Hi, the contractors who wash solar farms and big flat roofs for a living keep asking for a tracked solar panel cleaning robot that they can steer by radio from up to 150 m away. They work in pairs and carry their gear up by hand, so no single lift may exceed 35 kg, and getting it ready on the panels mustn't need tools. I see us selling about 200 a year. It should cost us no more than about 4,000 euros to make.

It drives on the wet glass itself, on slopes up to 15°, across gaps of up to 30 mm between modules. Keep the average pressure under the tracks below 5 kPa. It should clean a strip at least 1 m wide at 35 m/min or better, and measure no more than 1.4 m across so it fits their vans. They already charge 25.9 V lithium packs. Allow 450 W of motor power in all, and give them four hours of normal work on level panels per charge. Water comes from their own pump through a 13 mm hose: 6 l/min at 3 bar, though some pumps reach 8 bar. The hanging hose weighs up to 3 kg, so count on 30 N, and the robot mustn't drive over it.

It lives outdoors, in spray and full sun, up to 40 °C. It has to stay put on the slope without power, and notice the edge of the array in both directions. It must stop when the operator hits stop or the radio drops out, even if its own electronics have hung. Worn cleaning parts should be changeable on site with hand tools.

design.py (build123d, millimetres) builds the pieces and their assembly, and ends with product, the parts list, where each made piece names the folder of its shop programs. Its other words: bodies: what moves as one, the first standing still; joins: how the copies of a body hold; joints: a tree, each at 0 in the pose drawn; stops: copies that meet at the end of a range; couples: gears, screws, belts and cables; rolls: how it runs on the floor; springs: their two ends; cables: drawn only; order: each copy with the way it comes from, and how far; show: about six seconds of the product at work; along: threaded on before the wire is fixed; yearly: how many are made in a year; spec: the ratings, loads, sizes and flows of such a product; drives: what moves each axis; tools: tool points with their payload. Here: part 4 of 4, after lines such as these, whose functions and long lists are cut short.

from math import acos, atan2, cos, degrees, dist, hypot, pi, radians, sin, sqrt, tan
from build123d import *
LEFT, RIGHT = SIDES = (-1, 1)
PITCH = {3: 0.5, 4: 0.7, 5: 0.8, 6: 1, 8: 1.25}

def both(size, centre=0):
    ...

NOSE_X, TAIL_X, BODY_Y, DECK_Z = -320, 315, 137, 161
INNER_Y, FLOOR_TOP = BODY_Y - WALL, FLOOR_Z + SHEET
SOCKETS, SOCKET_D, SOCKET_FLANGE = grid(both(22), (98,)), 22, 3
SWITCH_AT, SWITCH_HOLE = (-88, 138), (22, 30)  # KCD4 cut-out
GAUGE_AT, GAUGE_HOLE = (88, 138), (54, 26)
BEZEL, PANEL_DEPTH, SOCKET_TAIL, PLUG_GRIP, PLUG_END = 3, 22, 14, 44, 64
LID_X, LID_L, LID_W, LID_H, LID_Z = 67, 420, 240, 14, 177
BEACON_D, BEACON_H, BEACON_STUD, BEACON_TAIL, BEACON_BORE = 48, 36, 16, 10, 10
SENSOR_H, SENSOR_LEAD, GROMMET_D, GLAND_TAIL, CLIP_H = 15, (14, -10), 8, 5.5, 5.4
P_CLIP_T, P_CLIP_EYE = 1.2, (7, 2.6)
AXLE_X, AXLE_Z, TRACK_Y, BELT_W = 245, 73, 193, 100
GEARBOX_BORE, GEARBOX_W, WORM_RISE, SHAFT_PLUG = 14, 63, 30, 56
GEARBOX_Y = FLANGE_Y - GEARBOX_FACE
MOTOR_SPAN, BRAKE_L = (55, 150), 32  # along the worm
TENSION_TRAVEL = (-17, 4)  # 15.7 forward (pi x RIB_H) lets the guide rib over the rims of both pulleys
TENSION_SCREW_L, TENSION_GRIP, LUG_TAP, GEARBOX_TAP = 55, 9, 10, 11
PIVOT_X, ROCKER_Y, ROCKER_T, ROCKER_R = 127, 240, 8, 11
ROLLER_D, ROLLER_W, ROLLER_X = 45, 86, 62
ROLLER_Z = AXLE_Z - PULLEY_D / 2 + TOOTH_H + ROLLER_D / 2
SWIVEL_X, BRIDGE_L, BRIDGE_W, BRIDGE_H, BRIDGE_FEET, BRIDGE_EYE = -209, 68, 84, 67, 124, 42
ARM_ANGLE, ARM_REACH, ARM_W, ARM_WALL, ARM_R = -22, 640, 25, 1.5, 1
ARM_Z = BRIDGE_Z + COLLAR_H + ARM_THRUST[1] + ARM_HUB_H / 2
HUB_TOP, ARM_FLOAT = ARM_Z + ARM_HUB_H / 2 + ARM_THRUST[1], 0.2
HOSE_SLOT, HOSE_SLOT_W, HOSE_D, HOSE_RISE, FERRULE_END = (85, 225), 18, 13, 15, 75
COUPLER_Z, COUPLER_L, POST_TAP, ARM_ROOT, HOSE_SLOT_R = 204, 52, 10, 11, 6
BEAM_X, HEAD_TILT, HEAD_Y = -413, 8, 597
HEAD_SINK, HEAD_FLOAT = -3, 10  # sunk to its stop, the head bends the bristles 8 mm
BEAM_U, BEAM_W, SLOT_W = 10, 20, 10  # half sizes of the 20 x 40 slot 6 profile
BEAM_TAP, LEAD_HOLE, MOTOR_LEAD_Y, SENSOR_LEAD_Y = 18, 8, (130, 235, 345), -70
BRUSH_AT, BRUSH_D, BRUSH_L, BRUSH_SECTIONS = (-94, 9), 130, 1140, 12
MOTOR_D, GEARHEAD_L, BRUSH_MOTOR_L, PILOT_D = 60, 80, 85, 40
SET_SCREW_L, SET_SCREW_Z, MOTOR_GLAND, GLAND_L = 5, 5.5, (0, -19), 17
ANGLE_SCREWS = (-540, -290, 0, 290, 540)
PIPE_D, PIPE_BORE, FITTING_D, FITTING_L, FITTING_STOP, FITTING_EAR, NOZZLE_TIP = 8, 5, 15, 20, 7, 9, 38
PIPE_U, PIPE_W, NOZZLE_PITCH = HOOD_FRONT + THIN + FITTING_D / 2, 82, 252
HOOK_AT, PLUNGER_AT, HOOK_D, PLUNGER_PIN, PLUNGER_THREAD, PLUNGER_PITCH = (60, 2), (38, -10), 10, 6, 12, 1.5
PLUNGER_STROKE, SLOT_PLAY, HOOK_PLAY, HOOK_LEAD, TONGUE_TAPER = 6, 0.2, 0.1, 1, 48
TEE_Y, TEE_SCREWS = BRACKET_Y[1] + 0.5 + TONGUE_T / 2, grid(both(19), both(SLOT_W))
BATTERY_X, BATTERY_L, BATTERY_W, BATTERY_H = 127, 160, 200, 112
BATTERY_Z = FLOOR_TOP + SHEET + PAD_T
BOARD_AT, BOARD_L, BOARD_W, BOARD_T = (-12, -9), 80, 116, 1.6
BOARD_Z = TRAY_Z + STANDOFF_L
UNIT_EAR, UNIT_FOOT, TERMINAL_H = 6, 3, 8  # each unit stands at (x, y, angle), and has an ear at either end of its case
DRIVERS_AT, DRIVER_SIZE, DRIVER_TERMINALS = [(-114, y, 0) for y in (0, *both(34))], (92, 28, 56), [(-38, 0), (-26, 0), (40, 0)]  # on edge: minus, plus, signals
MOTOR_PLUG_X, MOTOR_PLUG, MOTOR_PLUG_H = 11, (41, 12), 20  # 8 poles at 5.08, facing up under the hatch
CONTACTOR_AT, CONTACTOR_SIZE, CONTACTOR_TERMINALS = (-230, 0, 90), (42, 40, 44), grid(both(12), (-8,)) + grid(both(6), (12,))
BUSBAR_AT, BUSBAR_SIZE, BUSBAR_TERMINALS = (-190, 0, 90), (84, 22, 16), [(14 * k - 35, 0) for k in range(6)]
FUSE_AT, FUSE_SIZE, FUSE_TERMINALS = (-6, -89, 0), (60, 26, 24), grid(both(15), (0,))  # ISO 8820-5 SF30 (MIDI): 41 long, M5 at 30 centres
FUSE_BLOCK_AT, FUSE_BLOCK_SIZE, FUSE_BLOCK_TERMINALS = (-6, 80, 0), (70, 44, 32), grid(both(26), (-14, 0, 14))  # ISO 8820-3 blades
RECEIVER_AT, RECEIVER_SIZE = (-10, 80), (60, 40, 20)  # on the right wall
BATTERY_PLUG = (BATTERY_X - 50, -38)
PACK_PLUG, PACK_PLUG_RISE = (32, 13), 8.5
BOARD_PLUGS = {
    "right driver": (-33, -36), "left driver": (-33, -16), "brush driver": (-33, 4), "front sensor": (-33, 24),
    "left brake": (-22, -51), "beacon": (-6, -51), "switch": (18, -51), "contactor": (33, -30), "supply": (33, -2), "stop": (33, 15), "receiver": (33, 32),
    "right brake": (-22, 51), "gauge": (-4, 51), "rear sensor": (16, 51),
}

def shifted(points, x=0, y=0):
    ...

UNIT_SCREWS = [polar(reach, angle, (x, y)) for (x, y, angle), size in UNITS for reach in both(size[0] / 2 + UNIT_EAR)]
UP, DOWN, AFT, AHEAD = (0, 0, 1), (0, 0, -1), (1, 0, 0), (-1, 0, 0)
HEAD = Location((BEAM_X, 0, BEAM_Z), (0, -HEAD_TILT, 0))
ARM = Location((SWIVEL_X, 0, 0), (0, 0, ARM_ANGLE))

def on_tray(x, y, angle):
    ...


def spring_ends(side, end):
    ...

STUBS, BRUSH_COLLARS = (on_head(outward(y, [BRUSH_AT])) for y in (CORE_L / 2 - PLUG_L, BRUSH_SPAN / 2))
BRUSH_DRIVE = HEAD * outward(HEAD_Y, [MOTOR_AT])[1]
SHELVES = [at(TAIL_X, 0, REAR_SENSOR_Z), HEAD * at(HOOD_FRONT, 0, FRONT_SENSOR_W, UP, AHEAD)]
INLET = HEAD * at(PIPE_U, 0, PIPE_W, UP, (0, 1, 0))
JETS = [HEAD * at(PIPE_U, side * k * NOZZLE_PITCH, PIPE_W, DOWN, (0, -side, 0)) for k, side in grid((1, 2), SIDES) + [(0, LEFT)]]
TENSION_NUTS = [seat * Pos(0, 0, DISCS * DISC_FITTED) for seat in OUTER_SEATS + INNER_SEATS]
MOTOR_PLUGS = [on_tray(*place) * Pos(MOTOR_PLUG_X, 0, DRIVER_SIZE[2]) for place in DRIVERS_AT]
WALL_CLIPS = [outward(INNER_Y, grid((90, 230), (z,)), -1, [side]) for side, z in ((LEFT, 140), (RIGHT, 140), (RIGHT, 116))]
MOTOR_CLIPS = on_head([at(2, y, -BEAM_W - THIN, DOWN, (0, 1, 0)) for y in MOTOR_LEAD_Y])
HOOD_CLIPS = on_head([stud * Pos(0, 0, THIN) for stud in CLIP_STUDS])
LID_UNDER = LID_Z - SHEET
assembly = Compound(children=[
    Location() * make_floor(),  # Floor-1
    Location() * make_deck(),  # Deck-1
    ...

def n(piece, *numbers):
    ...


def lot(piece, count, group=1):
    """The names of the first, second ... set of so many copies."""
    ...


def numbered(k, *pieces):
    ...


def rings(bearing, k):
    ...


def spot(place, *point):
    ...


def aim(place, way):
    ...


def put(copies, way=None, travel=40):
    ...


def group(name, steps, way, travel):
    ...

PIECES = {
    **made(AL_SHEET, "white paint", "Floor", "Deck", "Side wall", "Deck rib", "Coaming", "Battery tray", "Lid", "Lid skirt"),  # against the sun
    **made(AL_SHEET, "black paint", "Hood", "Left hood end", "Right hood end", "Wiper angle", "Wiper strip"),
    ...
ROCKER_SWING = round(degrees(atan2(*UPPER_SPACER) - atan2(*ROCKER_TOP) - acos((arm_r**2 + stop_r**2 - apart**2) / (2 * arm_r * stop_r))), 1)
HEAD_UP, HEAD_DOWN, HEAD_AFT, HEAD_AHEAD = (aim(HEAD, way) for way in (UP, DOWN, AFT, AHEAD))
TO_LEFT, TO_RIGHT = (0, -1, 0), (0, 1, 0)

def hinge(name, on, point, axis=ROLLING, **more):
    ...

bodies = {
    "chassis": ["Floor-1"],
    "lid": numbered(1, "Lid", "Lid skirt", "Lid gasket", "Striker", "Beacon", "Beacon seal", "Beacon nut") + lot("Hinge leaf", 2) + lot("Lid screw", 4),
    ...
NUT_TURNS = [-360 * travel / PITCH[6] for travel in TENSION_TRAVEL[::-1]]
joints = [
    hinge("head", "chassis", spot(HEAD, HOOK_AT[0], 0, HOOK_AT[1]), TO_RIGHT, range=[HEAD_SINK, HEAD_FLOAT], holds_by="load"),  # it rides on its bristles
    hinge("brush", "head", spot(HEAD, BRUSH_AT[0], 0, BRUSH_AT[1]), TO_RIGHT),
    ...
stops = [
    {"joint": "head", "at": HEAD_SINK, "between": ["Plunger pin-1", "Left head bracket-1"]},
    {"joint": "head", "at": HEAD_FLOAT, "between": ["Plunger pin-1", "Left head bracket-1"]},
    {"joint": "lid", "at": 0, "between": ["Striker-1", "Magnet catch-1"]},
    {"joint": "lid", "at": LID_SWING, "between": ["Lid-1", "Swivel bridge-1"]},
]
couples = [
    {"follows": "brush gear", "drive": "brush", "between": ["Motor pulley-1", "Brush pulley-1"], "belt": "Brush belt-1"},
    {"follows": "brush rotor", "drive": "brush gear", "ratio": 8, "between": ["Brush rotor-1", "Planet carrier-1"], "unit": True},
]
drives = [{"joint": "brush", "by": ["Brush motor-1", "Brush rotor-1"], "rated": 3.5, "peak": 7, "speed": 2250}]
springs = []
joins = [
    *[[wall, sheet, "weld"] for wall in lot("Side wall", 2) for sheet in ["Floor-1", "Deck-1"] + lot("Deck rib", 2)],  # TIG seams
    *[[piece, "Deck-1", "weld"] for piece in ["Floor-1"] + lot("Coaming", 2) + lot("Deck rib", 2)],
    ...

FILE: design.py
def seat(bearing, k, *pieces):
    """Presses the outer ring into its housing, and the inner ring onto its shaft if that turns."""
    joins.extend([ring, piece, "press"] for ring, piece in zip(rings(bearing, k), pieces))


seat("Brush", 2, "Motor plate-1")
track_steps = []
for k, (side, hand) in enumerate(zip(SIDES, ("left", "right")), 1):
    outside, inside = (0, side, 0), (0, -side, 0)
    track, rotor, idler, plunger, tensioner = (f"{hand} {name}" for name in ("track", "rotor", "idler", "plunger", "tensioner"))
    nuts = {f"{hand} outer nut": k, f"{hand} inner nut": k + 2}
    bodies[tensioner] = numbered(k, "Idler axle", "Idler sleeve", "Wave washer", "Circlip", "Tension screw", "Inner tension screw") + n("Idler bearing inner", k, k + 2)
    bodies |= {nut: n("Tension nut", j) for nut, j in nuts.items()}
    bodies[track] = numbered(k, "Drive shaft", "Drive pulley", "Drive hub", "Drive sleeve", "Worm wheel", "Plate bearing inner") + n("Shaft key", k, k + 2) + lot("Hub screw", 6, k)
    bodies[rotor] = n("Track rotor", k)
    bodies[idler] = numbered(k, "Idler pulley", "Idler hub") + n("Idler bearing outer", k, k + 2) + lot("Hub screw", 6, k + 2)
    bodies[plunger] = n("Plunger pin", k)
    joints += [
        hinge(track, "chassis", (-AXLE_X, side * TRACK_Y, AXLE_Z)),
        hinge(rotor, "chassis", (-AXLE_X, side * GEARBOX_Y, AXLE_Z + WORM_RISE), AFT),
        {"name": tensioner, "type": "slide", "on": "chassis", "moves": tensioner, "at": [AXLE_X, side * TRACK_Y, AXLE_Z], "axis": list(AFT), "range": list(TENSION_TRAVEL),
         "after": dict.fromkeys(nuts, NUT_TURNS[1]), "holds_by": numbered(k, "Tension nut", "Disc spring stack")},  # the belt pulls both nuts against their springs
        hinge(idler, tensioner, (AXLE_X, side * TRACK_Y, AXLE_Z)),
        *[{"name": nut, "type": "screw", "on": tensioner, "moves": nut, "at": spot(TENSION_NUTS[j - 1], 0, 0, 0), "axis": list(AFT), "pitch": PITCH[6], "range": NUT_TURNS, "after": {tensioner: TENSION_TRAVEL[1]}}
          for nut, j in nuts.items()],
        {"name": plunger, "type": "slide", "on": "head", "moves": plunger, "at": spot(HEAD, PLUNGER_AT[0], side * TEE_Y, PLUNGER_AT[1]), "axis": list(outside), "range": [0, PLUNGER_STROKE], "holds_by": numbered(k, "Plunger pin", "Plunger body")},
    ]
    stops += [{"joint": tensioner, "at": travel, "between": numbered(k, "Idler axle", "Side wall")} for travel in TENSION_TRAVEL]
    stops += [{"joint": plunger, "at": stroke, "between": numbered(k, "Plunger pin", "Plunger body")} for stroke in (0, PLUNGER_STROKE)]
    couples += [
        {"follows": rotor, "drive": track, "ratio": 30, "between": numbered(k, "Track rotor", "Worm wheel"), "unit": True},
        {"follows": idler, "drive": track, "between": numbered(k, "Idler pulley", "Drive pulley"), "belt": f"Track belt-{k}"},
    ]
    drives.append({"joint": track, "by": numbered(k, "Track motor", "Track rotor"), "rated": 9, "peak": 18, "speed": 600, "brake": True})
    stub = ("Idle stub-1", "Drive stub-1")[k - 1]
    joins += [numbered(k, *pair) + ["press"] for pair in (("Shaft seal", "Axle flange"), ("Drive hub", "Drive pulley"), ("Idler hub", "Idler pulley"))]
    joins += [[f"Circlip-{k}", f"Idler axle-{k}", "snap"], [stub, "Brush core-1", "press"], [f"Brush bearing inner-{k}", stub, "press"], [f"Arm bush-{k}", "Arm hub-1", "press"]]
    joins += [[pin, f"Track plate-{k}", "press"] for pin in lot("Droop pin", 2, k)]
    plug, socket = (("Sensor plug-1", "Sensor socket-1"), ("Plug-1", "Socket-1"))[k - 1]
    joins += [[f"Dust cap-{k}", socket, "snap"], [plug, socket, "press"]]  # the plug is latched, and freed by its button
    seat("Plate", k, *numbered(k, "Track plate", "Drive shaft"))
    for ring in (k, k + 2):
        seat("Idler", ring, f"Idler hub-{k}")

    suspension = []
    for j, end, place in ((2 * k - 1, -1, "front"), (2 * k, 1, "rear")):
        rocker, roller = f"{hand} {place} rocker", f"{hand} {place} roller"
        bodies[rocker] = numbered(j, "Rocker", "Pivot bush", "Roller axle", "End washer", "End screw", "Rocker screw", "Rocker nut") + n("Roller bearing inner", j, j + 4)
        bodies[roller] = n("Road roller", j) + n("Roller bearing outer", j, j + 4)
        joints += [hinge(rocker, "chassis", (end * PIVOT_X, side * ROCKER_Y, AXLE_Z), (0, end, 0), range=[0, ROCKER_SWING]), hinge(roller, rocker, (end * ROLLER_X, side * TRACK_Y, ROLLER_Z))]
        stops.append({"joint": rocker, "at": ROCKER_SWING, "between": [f"Rocker-{j}", lot("Spacer", 5, k)[2 + end]]})
        anchor, post = spring_ends(side, end)
        springs.append({"copy": f"Rocker spring-{j}", "from": ["chassis", list(anchor)], "to": [rocker, list(post)]})
        joins += [numbered(j, piece, "Rocker") + ["press"] for piece in ("Pivot bush", "Roller axle")]
        for ring in (j, j + 4):
            seat("Roller", ring, f"Road roller-{j}")
        suspension += [
            *group(rocker, [
                put(f"Rocker-{j}"), put(f"Pivot bush-{j}", outside), put(f"Roller axle-{j}", inside),
                *group(roller, [put(f"Road roller-{j}"), put(rings("Roller", j), inside), put(rings("Roller", j + 4), outside)], inside, 100),
                *[put(copy, inside) for copy in numbered(j, "End washer", "End screw", "Rocker nut", "Rocker screw")]], inside, 40),
            *[put(copy, inside) for copy in numbered(j, "Pivot screw", "Anchor nut", "Anchor screw")], put(f"Rocker spring-{j}", UP),
        ]
    track_steps += [
        put(lot("Spacer", 5, k), outside),
        {"group": f"{hand} gearmotor", "steps": [
            put(numbered(k, "Track gearbox", "Worm wheel", "Track motor", "Track rotor", "Track brake")), put(lot("Flange stud", 4, k), outside),
            *group(f"{hand} flange", [put(f"Axle flange-{k}"), put(f"Shaft seal-{k}", outside), put(f"Wall seal-{k}", outside)], outside, 40)]},
        {"put": [f"@{hand} gearmotor"], "path": [[0, -side * GEARBOX_Y, 0], [0, 0, 1], [180, 0, 0], [0, 0, 150]]},  # it hangs on spigot and studs until the nuts are on
        put(lot("Sealing washer", 4, k), outside), put(lot("Flange nut", 4, k), outside),
        put(f"Idler axle-{k}", outside),
        {"group": f"{hand} inner tensioner", "steps": [put(f"Inner tension screw-{k}"), *[put(copy, AHEAD, 60) for copy in numbered(k + 2, "Tension nut", "Disc spring stack", "Tension lug")]]},
        {"put": [f"@{hand} inner tensioner"], "path": [[TENSION_GRIP + 1, 0, 0], [0, 0, -70]]}, put(lot("Inner lug screw", 2, k), outside),
        *group(f"{hand} shaft", [put(f"Drive shaft-{k}"), put(n("Shaft key", k, k + 2), AFT)], outside, 80),
        *group(track, [put(f"Drive pulley-{k}"), put(f"Drive hub-{k}", inside, 90), put(lot("Hub screw", 6, k), inside, 60)], outside, 130), put(f"Drive sleeve-{k}", outside),
        *group(idler, [put(f"Idler pulley-{k}"), put(f"Idler hub-{k}", inside, 90), put(lot("Hub screw", 6, k + 2), inside, 60),
                       put(rings("Idler", k), inside), put(rings("Idler", k + 2), outside)], outside, 140),
        put(f"Idler sleeve-{k}", outside, 60), put(f"Wave washer-{k}", outside), put(f"Circlip-{k}", outside),
        *group(f"{hand} plate", [
            put(f"Track plate-{k}"), put(rings("Plate", k), outside), put(lot("Keeper screw", 2, k), outside), put(lot("Droop pin", 2, k), inside),
            put(f"Tension lug-{k}", outside), put(lot("Lug screw", 2, k), inside), *suspension], outside, 130),
        put(lot("Plate screw", 5, k), outside),  # the plate takes its place from the drive shaft before these are tightened
        put(f"Disc spring stack-{k}", outside), put(f"Tension nut-{k}", outside), put(f"Tension screw-{k}", AHEAD, 60),
    ]
# The endless belts are slipped on sideways over the plates, with the idler axles run forward
track_steps += [{"put": numbered(k, "Track belt", "Track tread"), "in_place": "wound"} for k in (1, 2)]

spray_steps = [put(["Inlet cross-1", "Inlet collar-1"])]
for k, way in ((1, TO_LEFT), (2, TO_RIGHT)):
    spray_steps += [put(copy, way) for copy in (f"Spray tube-{k}", f"Water tee-{k}", f"Spray tube-{k + 2}", f"Water elbow-{k}")]


def collar_steps(k, way):
    return [put(f"Brush collar-{k}", way, 70), *[put(screw, aim(BRUSH_COLLARS[k - 1], (0, side, 0)), 15) for screw, side in zip(lot("Collar screw", 2, k), SIDES)]]


head_steps = [
    put("Beam-1"), put(lot("Slot nut", 22), TO_LEFT, 2 * HEAD_Y), put("Lead bush-1", HEAD_AFT), put("Lead bush-2", HEAD_AHEAD),
    put(lot("Head tee", 2), HEAD_AFT), put(lot("Tee screw", 8), HEAD_AFT),
    put(lot("Handle", 2), HEAD_AFT), put(lot("Handle screw", 4), HEAD_AFT, 60),
    *group("wiper angle", [put("Wiper angle-1"), put(lot("Wiper nut", 8), HEAD_AHEAD)], HEAD_DOWN, 40),
    put(lot("Slot washer", 5, 2), HEAD_DOWN), put(lot("Slot screw", 5, 2), HEAD_DOWN),
    put("Wiper blade-1", HEAD_DOWN), put("Wiper strip-1", HEAD_AFT), put(lot("Wiper screw", 8), HEAD_AFT), put(lot("Cable clip", 3, 3), HEAD_DOWN),
    *group("brush", [
        put("Brush core-1"), put("Idle stub-1", TO_LEFT, 50), put("Drive stub-1", TO_RIGHT, 50),
        put(rings("Brush", 1), TO_LEFT), put("Stub washer-1", TO_LEFT), put("Stub screw-1", TO_LEFT),
        *collar_steps(2, TO_RIGHT), *[put(section, TO_LEFT, BRUSH_L + 80) for section in lot("Brush section", BRUSH_SECTIONS)[::-1]], *collar_steps(1, TO_LEFT),
        *group("brush drive", [
            put("Motor plate-1"), put(rings("Brush", 2), TO_RIGHT), put(lot("Keeper screw", 2, 3), TO_RIGHT),
            put(numbered(1, "Brush gearbox", "Planet carrier", "Brush motor", "Brush rotor"), TO_LEFT), put(lot("Gearbox screw", 4), TO_RIGHT)], TO_RIGHT, 220)], TO_RIGHT, 2 * HEAD_Y + 40),
    put(lot("Beam screw", 2, 2), TO_RIGHT), put("End plate-1", TO_LEFT), put(lot("Beam screw", 2), TO_LEFT),
    put("Stub key-1", HEAD_AFT, 15), put(["Brush pulley-1", "Motor pulley-1"], TO_RIGHT), put("Stub washer-2", TO_RIGHT), put("Stub screw-2", TO_RIGHT), put(lot("Set screw", 2), HEAD_AFT, 15),
    {"put": ["Brush belt-1"], "in_place": "wound"},  # endless: it goes on together with both pulleys
    *group("hood", [
        put("Hood-1"), put(lot("Shelf nut", 2, 2), HEAD_AFT, 10), put(lot("Fitting stud", 2), HEAD_AHEAD),
        *[put(f"Clip stud-{k}", aim(clip, DOWN), 10) for k, clip in enumerate(HOOD_CLIPS, 1)], put("Left hood end-1", TO_LEFT), put("Right hood end-1", TO_RIGHT),
        {"group": "spray bar", "steps": spray_steps + [put(lot("Nozzle", 5), HEAD_DOWN)]},
        {"put": ["@spray bar"], "path": [aim(HEAD, (18.7, 0, 0)), aim(HEAD, (0, 0, -90))]},
        *[put(copy, aim(clip, UP), 10) for k, clip in enumerate(HOOD_CLIPS, 1) for copy in numbered(k, "Hood clip", "Clip nut")],
        put(lot("Fitting screw", 6), HEAD_AHEAD), put(lot("Fitting nut", 8), HEAD_AFT, 10), put("Hood grommet-1", HEAD_AHEAD),
        put("Sensor bracket-2", HEAD_AHEAD), put(lot("Shelf screw", 2, 2), HEAD_AHEAD), put("Edge sensor-2", HEAD_DOWN), put(lot("Sensor screw", 4, 2), HEAD_UP)], HEAD_UP, 90),
    put(lot("Slot washer", 5), HEAD_UP), put(lot("Slot screw", 5) + lot("Ear screw", 2), HEAD_UP),
    *group("belt cover", [put("Belt cover-1"), put(lot("Cover spacer", 2), TO_LEFT)], TO_RIGHT, 60), put(lot("Cover screw", 2), TO_RIGHT, 60),
]

order = [
    put("Floor-1"), put(lot("Tray standoff", 4), DOWN), put("Battery tray-1", UP),
    *group("left wall", [put("Side wall-1"), put(lot("Wall stud", 5), TO_RIGHT)], TO_LEFT, 40),
    *group("right wall", [put("Side wall-2"), put(lot("Wall stud", 5, 2), TO_LEFT)], TO_RIGHT, 40),
    {"group": "deck", "steps": [
        put("Deck-1"), put("Coaming-1", UP), put("Coaming-2", UP), put(lot("Deck rib", 2), DOWN, 110), put(lot("Wall nut", 4), AFT),
        put(lot("Blind nut", 4) + lot("Shelf nut", 2), AHEAD), put(lot("Bridge nut", 4) + lot("Hinge nut", 4), DOWN)]},
    {"put": ["@deck"], "path": [[0, 0, 4], [14, 0, 0], [0, 0, 130]]},
    *track_steps,
    {"put": ["Socket-1", "Sensor socket-1"], "path": [[240, 0, 0], [0, 0, 120]]}, put(lot("Socket nut", 2), AHEAD), put(lot("Dust cap", 2), AHEAD),
    put(["Main switch-1", "Switch rocker-1"], AFT), put("Charge gauge-1", AFT),
    {"put": ["Wall gland-1"], "path": [[-80, 0, 0], [0, 0, 60]]}, put("Gland nut-1", AFT), put("Vent-1", DOWN, 90), put("Vent nut-1", UP, 80),
    *[{"put": clips, "path": [[0, -side * 40, 0], [0, 0, 80]]} for side, clips in zip(SIDES, (lot("Cable clip", 2), lot("Cable clip", 6)[2:]))],
    {"put": ["Receiver-1"], "path": [[0, -40, 0], [0, 0, 120]]},
    put("Sensor bracket-1", AFT), put(lot("Shelf screw", 2), AFT), put("Edge sensor-1", DOWN), put(lot("Sensor screw", 4), UP),
    *group("left bracket", [put("Left head bracket-1"), put("Hook stud-1", TO_LEFT), put("Stud screw-1", TO_RIGHT)], AHEAD, 40),
    *group("right bracket", [put("Right head bracket-1"), put("Hook stud-2", TO_RIGHT), put("Stud screw-2", TO_LEFT)], AHEAD, 40),
    put(lot("Bracket screw", 4), AHEAD),
    {"group": "equipment", "steps": [
        put("Equipment tray-1"), put(lot("Board standoff", 4) + lot("Tray foot", 2), DOWN),
        put(lot("Motor driver", 3) + numbered(1, "Contactor", "Fuse holder", "Terminal block", "Fuse block", "Control board"), UP), put(lot("Unit screw", len(UNIT_SCREWS)) + lot("Board screw", 4), UP)]},
    {"put": ["@equipment"], "path": [[0, 0, 28], [130, 0, 0], [0, 0, 120]]},  # wired on the bench; all that joins it to the body is plugged in under the hatch
    put(lot("Tray screw", 4), UP, 150), put(lot("Motor plug", 3), UP, 100),
    put(lot("Battery pad", 2), UP, 150), put("Battery-1", UP, 150), put("Battery plug-1", AHEAD, 20), {"put": ["Battery strap-1"], "in_place": "threaded"},
    put("Magnet catch-1", UP),
    *group("lid", [
        put("Lid-1"), put("Lid skirt-1", DOWN), put(["Hinge foot-1", "Hinge leaf-1"], AHEAD), put(["Hinge foot-2", "Hinge leaf-2"], AHEAD), put(lot("Lid screw", 4), AFT),
        put(["Lid gasket-1", "Striker-1"], DOWN), put("Beacon seal-1", UP), put("Beacon-1", UP), put("Beacon nut-1", DOWN)], UP, 40),
    put(lot("Hinge screw", 4), UP),
    *group("swivel", [
        put("Swivel bridge-1"), put("Swivel post-1", UP), put("Bridge doubler-1", DOWN), put("Post nut-1", DOWN), put("Outlet elbow-1", DOWN), put("Outlet coupler-1", AHEAD),
        *group("arm", [put("Arm hub-1"), put("Arm tube-1", aim(ARM, AFT)), put("Arm bush-1", DOWN), put("Arm bush-2", UP),
                       put("Edge trim-1", UP), put("Hose bush-1", aim(ARM, AFT))], UP, 40),
        put(["Swivel stem-1", "Swivel elbow-1"], UP)], UP, 40),
    put(lot("Bridge screw", 4), UP),
    *group("head", head_steps, HEAD_AHEAD, 80),
    *[{"put": numbered(k, "Plunger body", "Plunger pin"), "path": [[0, side * 15.5, 0], [0, 0, 100]]} for k, side in enumerate(SIDES, 1)],
    put(numbered(1, "Plug", "Plug button", "Plug gland"), AHEAD, 14), put(numbered(1, "Sensor plug", "Sensor plug button", "Sensor plug gland"), AHEAD, 14),
]


def lead(d, finish, *points):
    return {"d": d, "finish": finish, "through": [[body, list(point), list(way)] for body, point, way in points]}


def via(x, y, z, way):
    return "chassis", (x, y, z), way


def head_via(u, y, w, way):
    return "head", spot(HEAD, u, y, w), aim(HEAD, way)


def arm_via(r, z, way=AFT, aside=0):
    return "hose arm", spot(ARM, r, aside, z), aim(ARM, way)


def clipped(body, clips, eye=(0, CLIP_H)):
    return [(body, spot(clip, 0, *eye), aim(clip, AFT)) for clip in clips]


def to_sensor(body, shelf, run):
    return [(body, spot(shelf, x, *SENSOR_LEAD), aim(shelf, AFT)) for x in (-run, 4)]


def to_beacon(y, rise):
    """A slack loop under the hinge, then along the lid and up the hollow stud."""
    return [via(-70, -60 - y, 138, AHEAD), via(-120 - y, -40, 150, TO_RIGHT), via(-120 - y, 30, 156, TO_RIGHT), via(-104, 46 + y, 162, AFT),
            ("lid", (-88 + y, 28, 168), TO_LEFT), ("lid", (-64, y, LID_UNDER - 4), AFT), ("lid", (LID_X - 60, y, LID_UNDER - 5), AFT),
            ("lid", (LID_X - 8, y, LID_Z - BEACON_TAIL - 7), AFT), ("lid", (LID_X, y, LID_Z - BEACON_TAIL + 1), UP), ("lid", (LID_X, y, LID_Z + rise), UP)]


def terminal(unit, size, point):
    return spot(on_tray(*unit), *point, size[2] + TERMINAL_H)


def header(name):
    return *shifted([BOARD_PLUGS[name]], *BOARD_AT)[0], BOARD_Z + BOARD_T


def arch(d, finish, a, b, top):
    """A lead that rises from one terminal and comes down on another."""
    return lead(d, finish, via(*a, UP), via((a[0] + b[0]) / 2, (a[1] + b[1]) / 2, top, Vector(b[0] - a[0], b[1] - a[1]).normalized()), via(*b, DOWN))


def beside_drivers(d, finish, start, end, y, z):
    """A lead that runs forward between the drivers and a track motor, and comes down on a terminal."""
    return lead(d, finish, via(*start, UP), via(-75, y, z, AHEAD), via(end[0] + 40, y, z, AHEAD), via(*end, DOWN))


def motor_lead(side, plug):
    """From the top of a track motor, in a loop that lets its plug be lifted out of the hatch."""
    y, turn = side * GEARBOX_Y, (0, -side, 0)
    return lead(7, BLACK, via(-110, y, WORM_Z + 28.5, UP), via(-75, y, LOOP_Z, AFT), via(-36, (y + plug[1]) / 2, LOOP_Z - 4, turn), via(-68, plug[1], LOOP_Z - 12, AHEAD), via(*plug, DOWN))


RED, BLACK, GREY = "red rubber", "black rubber", "grey rubber"
FUSE_OUT, FUSE_IN = (terminal(FUSE_AT, FUSE_SIZE, p) for p in FUSE_TERMINALS)
CONTACT_IN, CONTACT_OUT, *COIL = (terminal(CONTACTOR_AT, CONTACTOR_SIZE, p) for p in CONTACTOR_TERMINALS)
BUS = [terminal(BUSBAR_AT, BUSBAR_SIZE, p) for p in BUSBAR_TERMINALS]
FUSES = [terminal(FUSE_BLOCK_AT, FUSE_BLOCK_SIZE, p) for p in FUSE_BLOCK_TERMINALS]
CONTROL_IN, CONTROL_OUT, DRIVES_IN = FUSES[3:]
AERIAL, RADIO, STOP_RELAY = ((RECEIVER_AT[0] + x, INNER_Y - RECEIVER_SIZE[2] / 2, RECEIVER_AT[1] + RECEIVER_SIZE[1] / 2) for x in (-20, 0, 20))
MINUS, PLUS, SIGNAL = ([terminal(place, DRIVER_SIZE, p) for place in DRIVERS_AT] for p in DRIVER_TERMINALS)  # brush, left, right
PHASES = [spot(plug, 0, 0, MOTOR_PLUG_H) for plug in MOTOR_PLUGS]
PACK_X, PACK_Z, SOCKET_Y, SOCKET_Z = BATTERY_PLUG[0] - 24, BATTERY_Z + BATTERY_H + PACK_PLUG_RISE, *SOCKETS[1]
WORM_Z, PANEL_X, LOOP_Z = AXLE_Z + WORM_RISE, TAIL_X - PANEL_DEPTH, 166

# Rails
#   Battery, 25.9 V (21 to 29.4), 40 A fuse, 6 mm2: pack > plug > fuse > contactor; minus > terminal block.
#   Drives, 25.9 V, 22 A at full load and 43 A for seconds: contactor > 6 mm2 > fuse block > a 15 A fuse and 1.5 mm2 to each of three 15 A drivers.
#   Control, 25.9 V, 0.7 A: main fuse > 6 mm2 > 3 A fuse in the block > 0.34 mm2 > board (2 A) > main switch > board.
#   Run, 25.9 V, 0.6 A: control rail > the receiver's stop relay > contactor coil and both brakes.
#   Logic, 5 V, 0.2 A: the board's converter > microcontroller, receiver and edge sensors.
# Loads
#   Track motors and their Hall sensors: drivers 2 and 3 > a coded plug each, under the hatch > 3 x 1 + 5 x 0.14 mm2. Brakes: board outputs, 2 x 0.25 mm2.
#   Brush motor and its Hall sensors: driver 1 > coded plug under the hatch > right socket (9 pins) > plug > clips under the beam > motor gland, 3 x 1 + 5 x 0.14 mm2.
#   Front edge sensor: board > left socket (4 pins) > plug > through the beam > screwed clips in the hood. Rear edge sensor: board > gland.
#   Contactor coil, beacon, gauge, receiver and each driver's inputs: one keyed header of the board each.
#   Aerial: the receiver's coax runs up the beacon's hollow stud, and its bared 31 mm stand in the plastic dome, outside the metal body.
#   The stop button is on the remote. It, the loss of radio or the main switch kills the run rail, whatever the microcontroller does:
#   the contactor opens and the brakes close.
# Water, 6 l/min at 3 bar: hose > rotary union > post > elbow > link tube > cross > five nozzles, each wetting 335 mm with the head sunk. Its valve is at the pump.
# A cable of several cores is one line that ends at one point of its plug or terminals
cables = [
    lead(5, RED, via(PACK_X, BATTERY_PLUG[1] - 8, PACK_Z, AHEAD), via(*FUSE_IN, DOWN)),
    lead(5, BLACK, via(PACK_X, BATTERY_PLUG[1] + 8, PACK_Z, AHEAD), via(-75, -52, 116, AHEAD), via(-150, -56, 116, AHEAD), via(*BUS[0], DOWN)),
    beside_drivers(5, RED, FUSE_OUT, CONTACT_IN, -63, 124),
    lead(5, RED, via(*DRIVES_IN, UP), via(-12, 84, 126, (-0.9, -0.4, 0)), via(-75, 63, 126, AHEAD), via(-182, 63, 126, AHEAD), via(*CONTACT_OUT, DOWN)),
    arch(5, RED, FUSE_OUT, CONTROL_IN, 116),
    *[beside_drivers(3, RED, fuse, PLUS[k], 56, z) for fuse, k, z in zip(FUSES, (2, 0, 1), (119, 122, 125))],
    *[arch(3, BLACK, bus, MINUS[k], 124) for bus, k in zip(BUS[1:], (1, 0, 2))],
    *[arch(3, GREY, header(name), SIGNAL[k], 120 + 4 * k) for k, name in enumerate(("brush driver", "left driver", "right driver"))],
    lead(2, RED, via(*CONTROL_OUT, UP), via(34, 40, 96, TO_LEFT), via(*header("supply"), DOWN)),
    beside_drivers(2, BLACK, header("supply"), BUS[5], 63, 94),
    *[beside_drivers(2, colour, Vector(header("contactor")) + (0, y, 0), end, -63, 108 + y) for colour, y, end in zip((RED, BLACK), both(1.25), COIL)],
    arch(3, GREY, RADIO, header("receiver"), 138),
    arch(3, GREY, STOP_RELAY, header("stop"), 138),
    *[motor_lead(side, plug) for side, plug in zip(SIDES, PHASES[1:])],
    *[lead(3, GREY, via(MOTOR_SPAN[1] + BRAKE_L - AXLE_X, side * GEARBOX_Y, WORM_Z, AFT), via(-42, side * 74, 92, (0.2, -side, -0.2)), via(*header(name), DOWN)) for side, name in zip(SIDES, ("left brake", "right brake"))],
    lead(7, BLACK, via(*PHASES[0], (-0.7, 0, 0.7)), via(-140, 0, 134, AHEAD), via(-178, 6, 129, AHEAD), via(-242, SOCKET_Y, 128, AHEAD), via(NOSE_X + SOCKET_TAIL, SOCKET_Y, SOCKET_Z, AHEAD)),
    lead(4, GREY, via(*header("front sensor"), UP), via(-85, 17, 140, AHEAD), via(-132, 0, 143, (-0.8, -0.6, 0)), via(-178, -16, 130, AHEAD), via(-242, -SOCKET_Y, 129, AHEAD), via(NOSE_X + SOCKET_TAIL, -SOCKET_Y, SOCKET_Z, AHEAD)),
    lead(4, GREY, via(*header("switch"), UP), *clipped("chassis", WALL_CLIPS[0]), via(PANEL_X, *SWITCH_AT, AFT)),
    lead(3, GREY, via(*header("gauge"), UP), *clipped("chassis", WALL_CLIPS[1]), via(PANEL_X, *GAUGE_AT, AFT)),
    lead(4, GREY, via(*header("rear sensor"), UP), *clipped("chassis", WALL_CLIPS[2]), via(272, 90, 116, TO_LEFT), via(272, 40, 122, TO_LEFT), *to_sensor("chassis", SHELVES[0], 18)),
    *[lead(2, colour, via(*Vector(header("beacon")) + (y, 0, 0), UP), *to_beacon(y, 8)) for colour, y in zip((RED, BLACK), both(1.25))],
    lead(1.5, BLACK, via(*AERIAL, UP), via(AERIAL[0], 90, 142, TO_LEFT), via(AERIAL[0], -30, 142, TO_LEFT), *to_beacon(3.5, BEACON_H - 3)),
    lead(7, BLACK, via(NOSE_X - PLUG_END, SOCKET_Y, SOCKET_Z, AHEAD), head_via(8, 44, 31, TO_RIGHT), head_via(30, 66, 28, AFT), head_via(52, 72, 0, DOWN), head_via(28, 88, -28, (-0.8, 0.6, 0)),
         *clipped("head", MOTOR_CLIPS[:2]), head_via(4, ANGLE_SCREWS[3], -31, TO_RIGHT), *clipped("head", MOTOR_CLIPS[2:]), head_via(38, 380, -8, (0.6, 0.2, 0.8)),
         ("head", spot(BRUSH_DRIVE, *MOTOR_GLAND, -GEARHEAD_L - BRUSH_MOTOR_L - GLAND_L), TO_RIGHT)),
    lead(4, BLACK, via(NOSE_X - PLUG_END, -SOCKET_Y, SOCKET_Z, AHEAD), head_via(8, -40, 30, TO_LEFT), head_via(26, -58, 30, AFT), head_via(42, -66, 14, DOWN), head_via(BEAM_U + 4, SENSOR_LEAD_Y, 0, AHEAD), head_via(-BEAM_U, SENSOR_LEAD_Y, 0, AHEAD),
         head_via(-19, SENSOR_LEAD_Y, 12, UP), *clipped("head", HOOD_CLIPS, P_CLIP_EYE), head_via(-146, -42, 76, (-0.2, 0.85, -0.5)), *to_sensor("head", SHELVES[1], 8)),
    lead(HOSE_D, "#f57a14 rubber", arm_via(FERRULE_END, HUB_TOP + ARM_FLOAT + HOSE_RISE), arm_via(HOSE_SLOT[1] + 10, ARM_Z), arm_via(ARM_REACH, ARM_Z), arm_via(ARM_REACH + 250, 130, (0.8, 0.2, -0.55), 65)),
    lead(PIPE_D, BLACK, via(SWIVEL_X - COUPLER_L + FITTING_L, 0, COUPLER_Z, AHEAD), via(SWIVEL_X - COUPLER_L - 10, 0, COUPLER_Z, AHEAD), head_via(-90, 0, 168, AHEAD),
         head_via(PIPE_U, 0, PIPE_W + FITTING_L + 6, DOWN), head_via(PIPE_U, 0, PIPE_W + FITTING_STOP, DOWN)),  # link tube, fitted for wet work
]

ARM_TIP = spot(ARM, ARM_REACH, 0, ARM_Z)


def driven(distance):
    """The robot rolls so far ahead, and the belts turn the road rollers."""
    return {"roll": distance, **{name: round(degrees(2 * distance / ROLLER_D)) for name in bodies if name.endswith("roller")}}


product = {
    "name": "Tracked solar panel cleaning robot",
    "yearly": 200,
    "pieces": PIECES,
    "bodies": bodies,
    "joins": joins,
    "joints": joints,
    "stops": stops,
    "couples": couples,
    "springs": springs,
    "drives": drives,
    "tools": [{"on": "Arm tube-1", "at": ARM_TIP, "payload_kg": 3}],  # the hanging hose
    "rolls": {"along": [-1, 0, 0], "wheels": [["left track", "Drive pulley-1"], ["right track", "Drive pulley-2"]]},  # the treads run on the glass, and the pulleys on the belts
    "cables": cables,
    "order": order,
    "show": [
        {"move": {**driven(500), "brush": 1440, "hose arm": 50}, "seconds": 2.5, "steady": True},
        {"move": {"head": HEAD_FLOAT, "brush": 1800, "left front rocker": 15, "right front rocker": 15}, "seconds": 0.7},
        {"move": {"head": 0, "brush": 2160, "left front rocker": 0, "right front rocker": 0}, "seconds": 0.7},
        {"move": {**driven(0), "brush": 3600, "hose arm": -90 - ARM_ANGLE}, "seconds": 2.5, "steady": True},
        {"move": {"lid": 90}, "seconds": 1},
    ],
    "spec": {
        "grams": 36000, "volts": 25.9, "watts": 450, "run_hours": 4,  # on the level the brush draws 170 W and the tracks 70 W; 60 W stay in the body as heat
        "loads": [{"on": "Arm tube-1", "newtons": 30, "way": list(DOWN), "at": ARM_TIP}],
        "flows": [
            {"of": "water", "bar": 8, "in": spot(ARM, FERRULE_END - 2, 0, HUB_TOP + HOSE_RISE), "out": [SWIVEL_X - COUPLER_L + 2, 0, COUPLER_Z]},
            *[{"of": "water", "bar": 8, "in": spot(INLET, 0, 0, FITTING_L), "out": spot(jet, 0, 0, NOZZLE_TIP - 4)} for jet in JETS],
        ],
    },
}
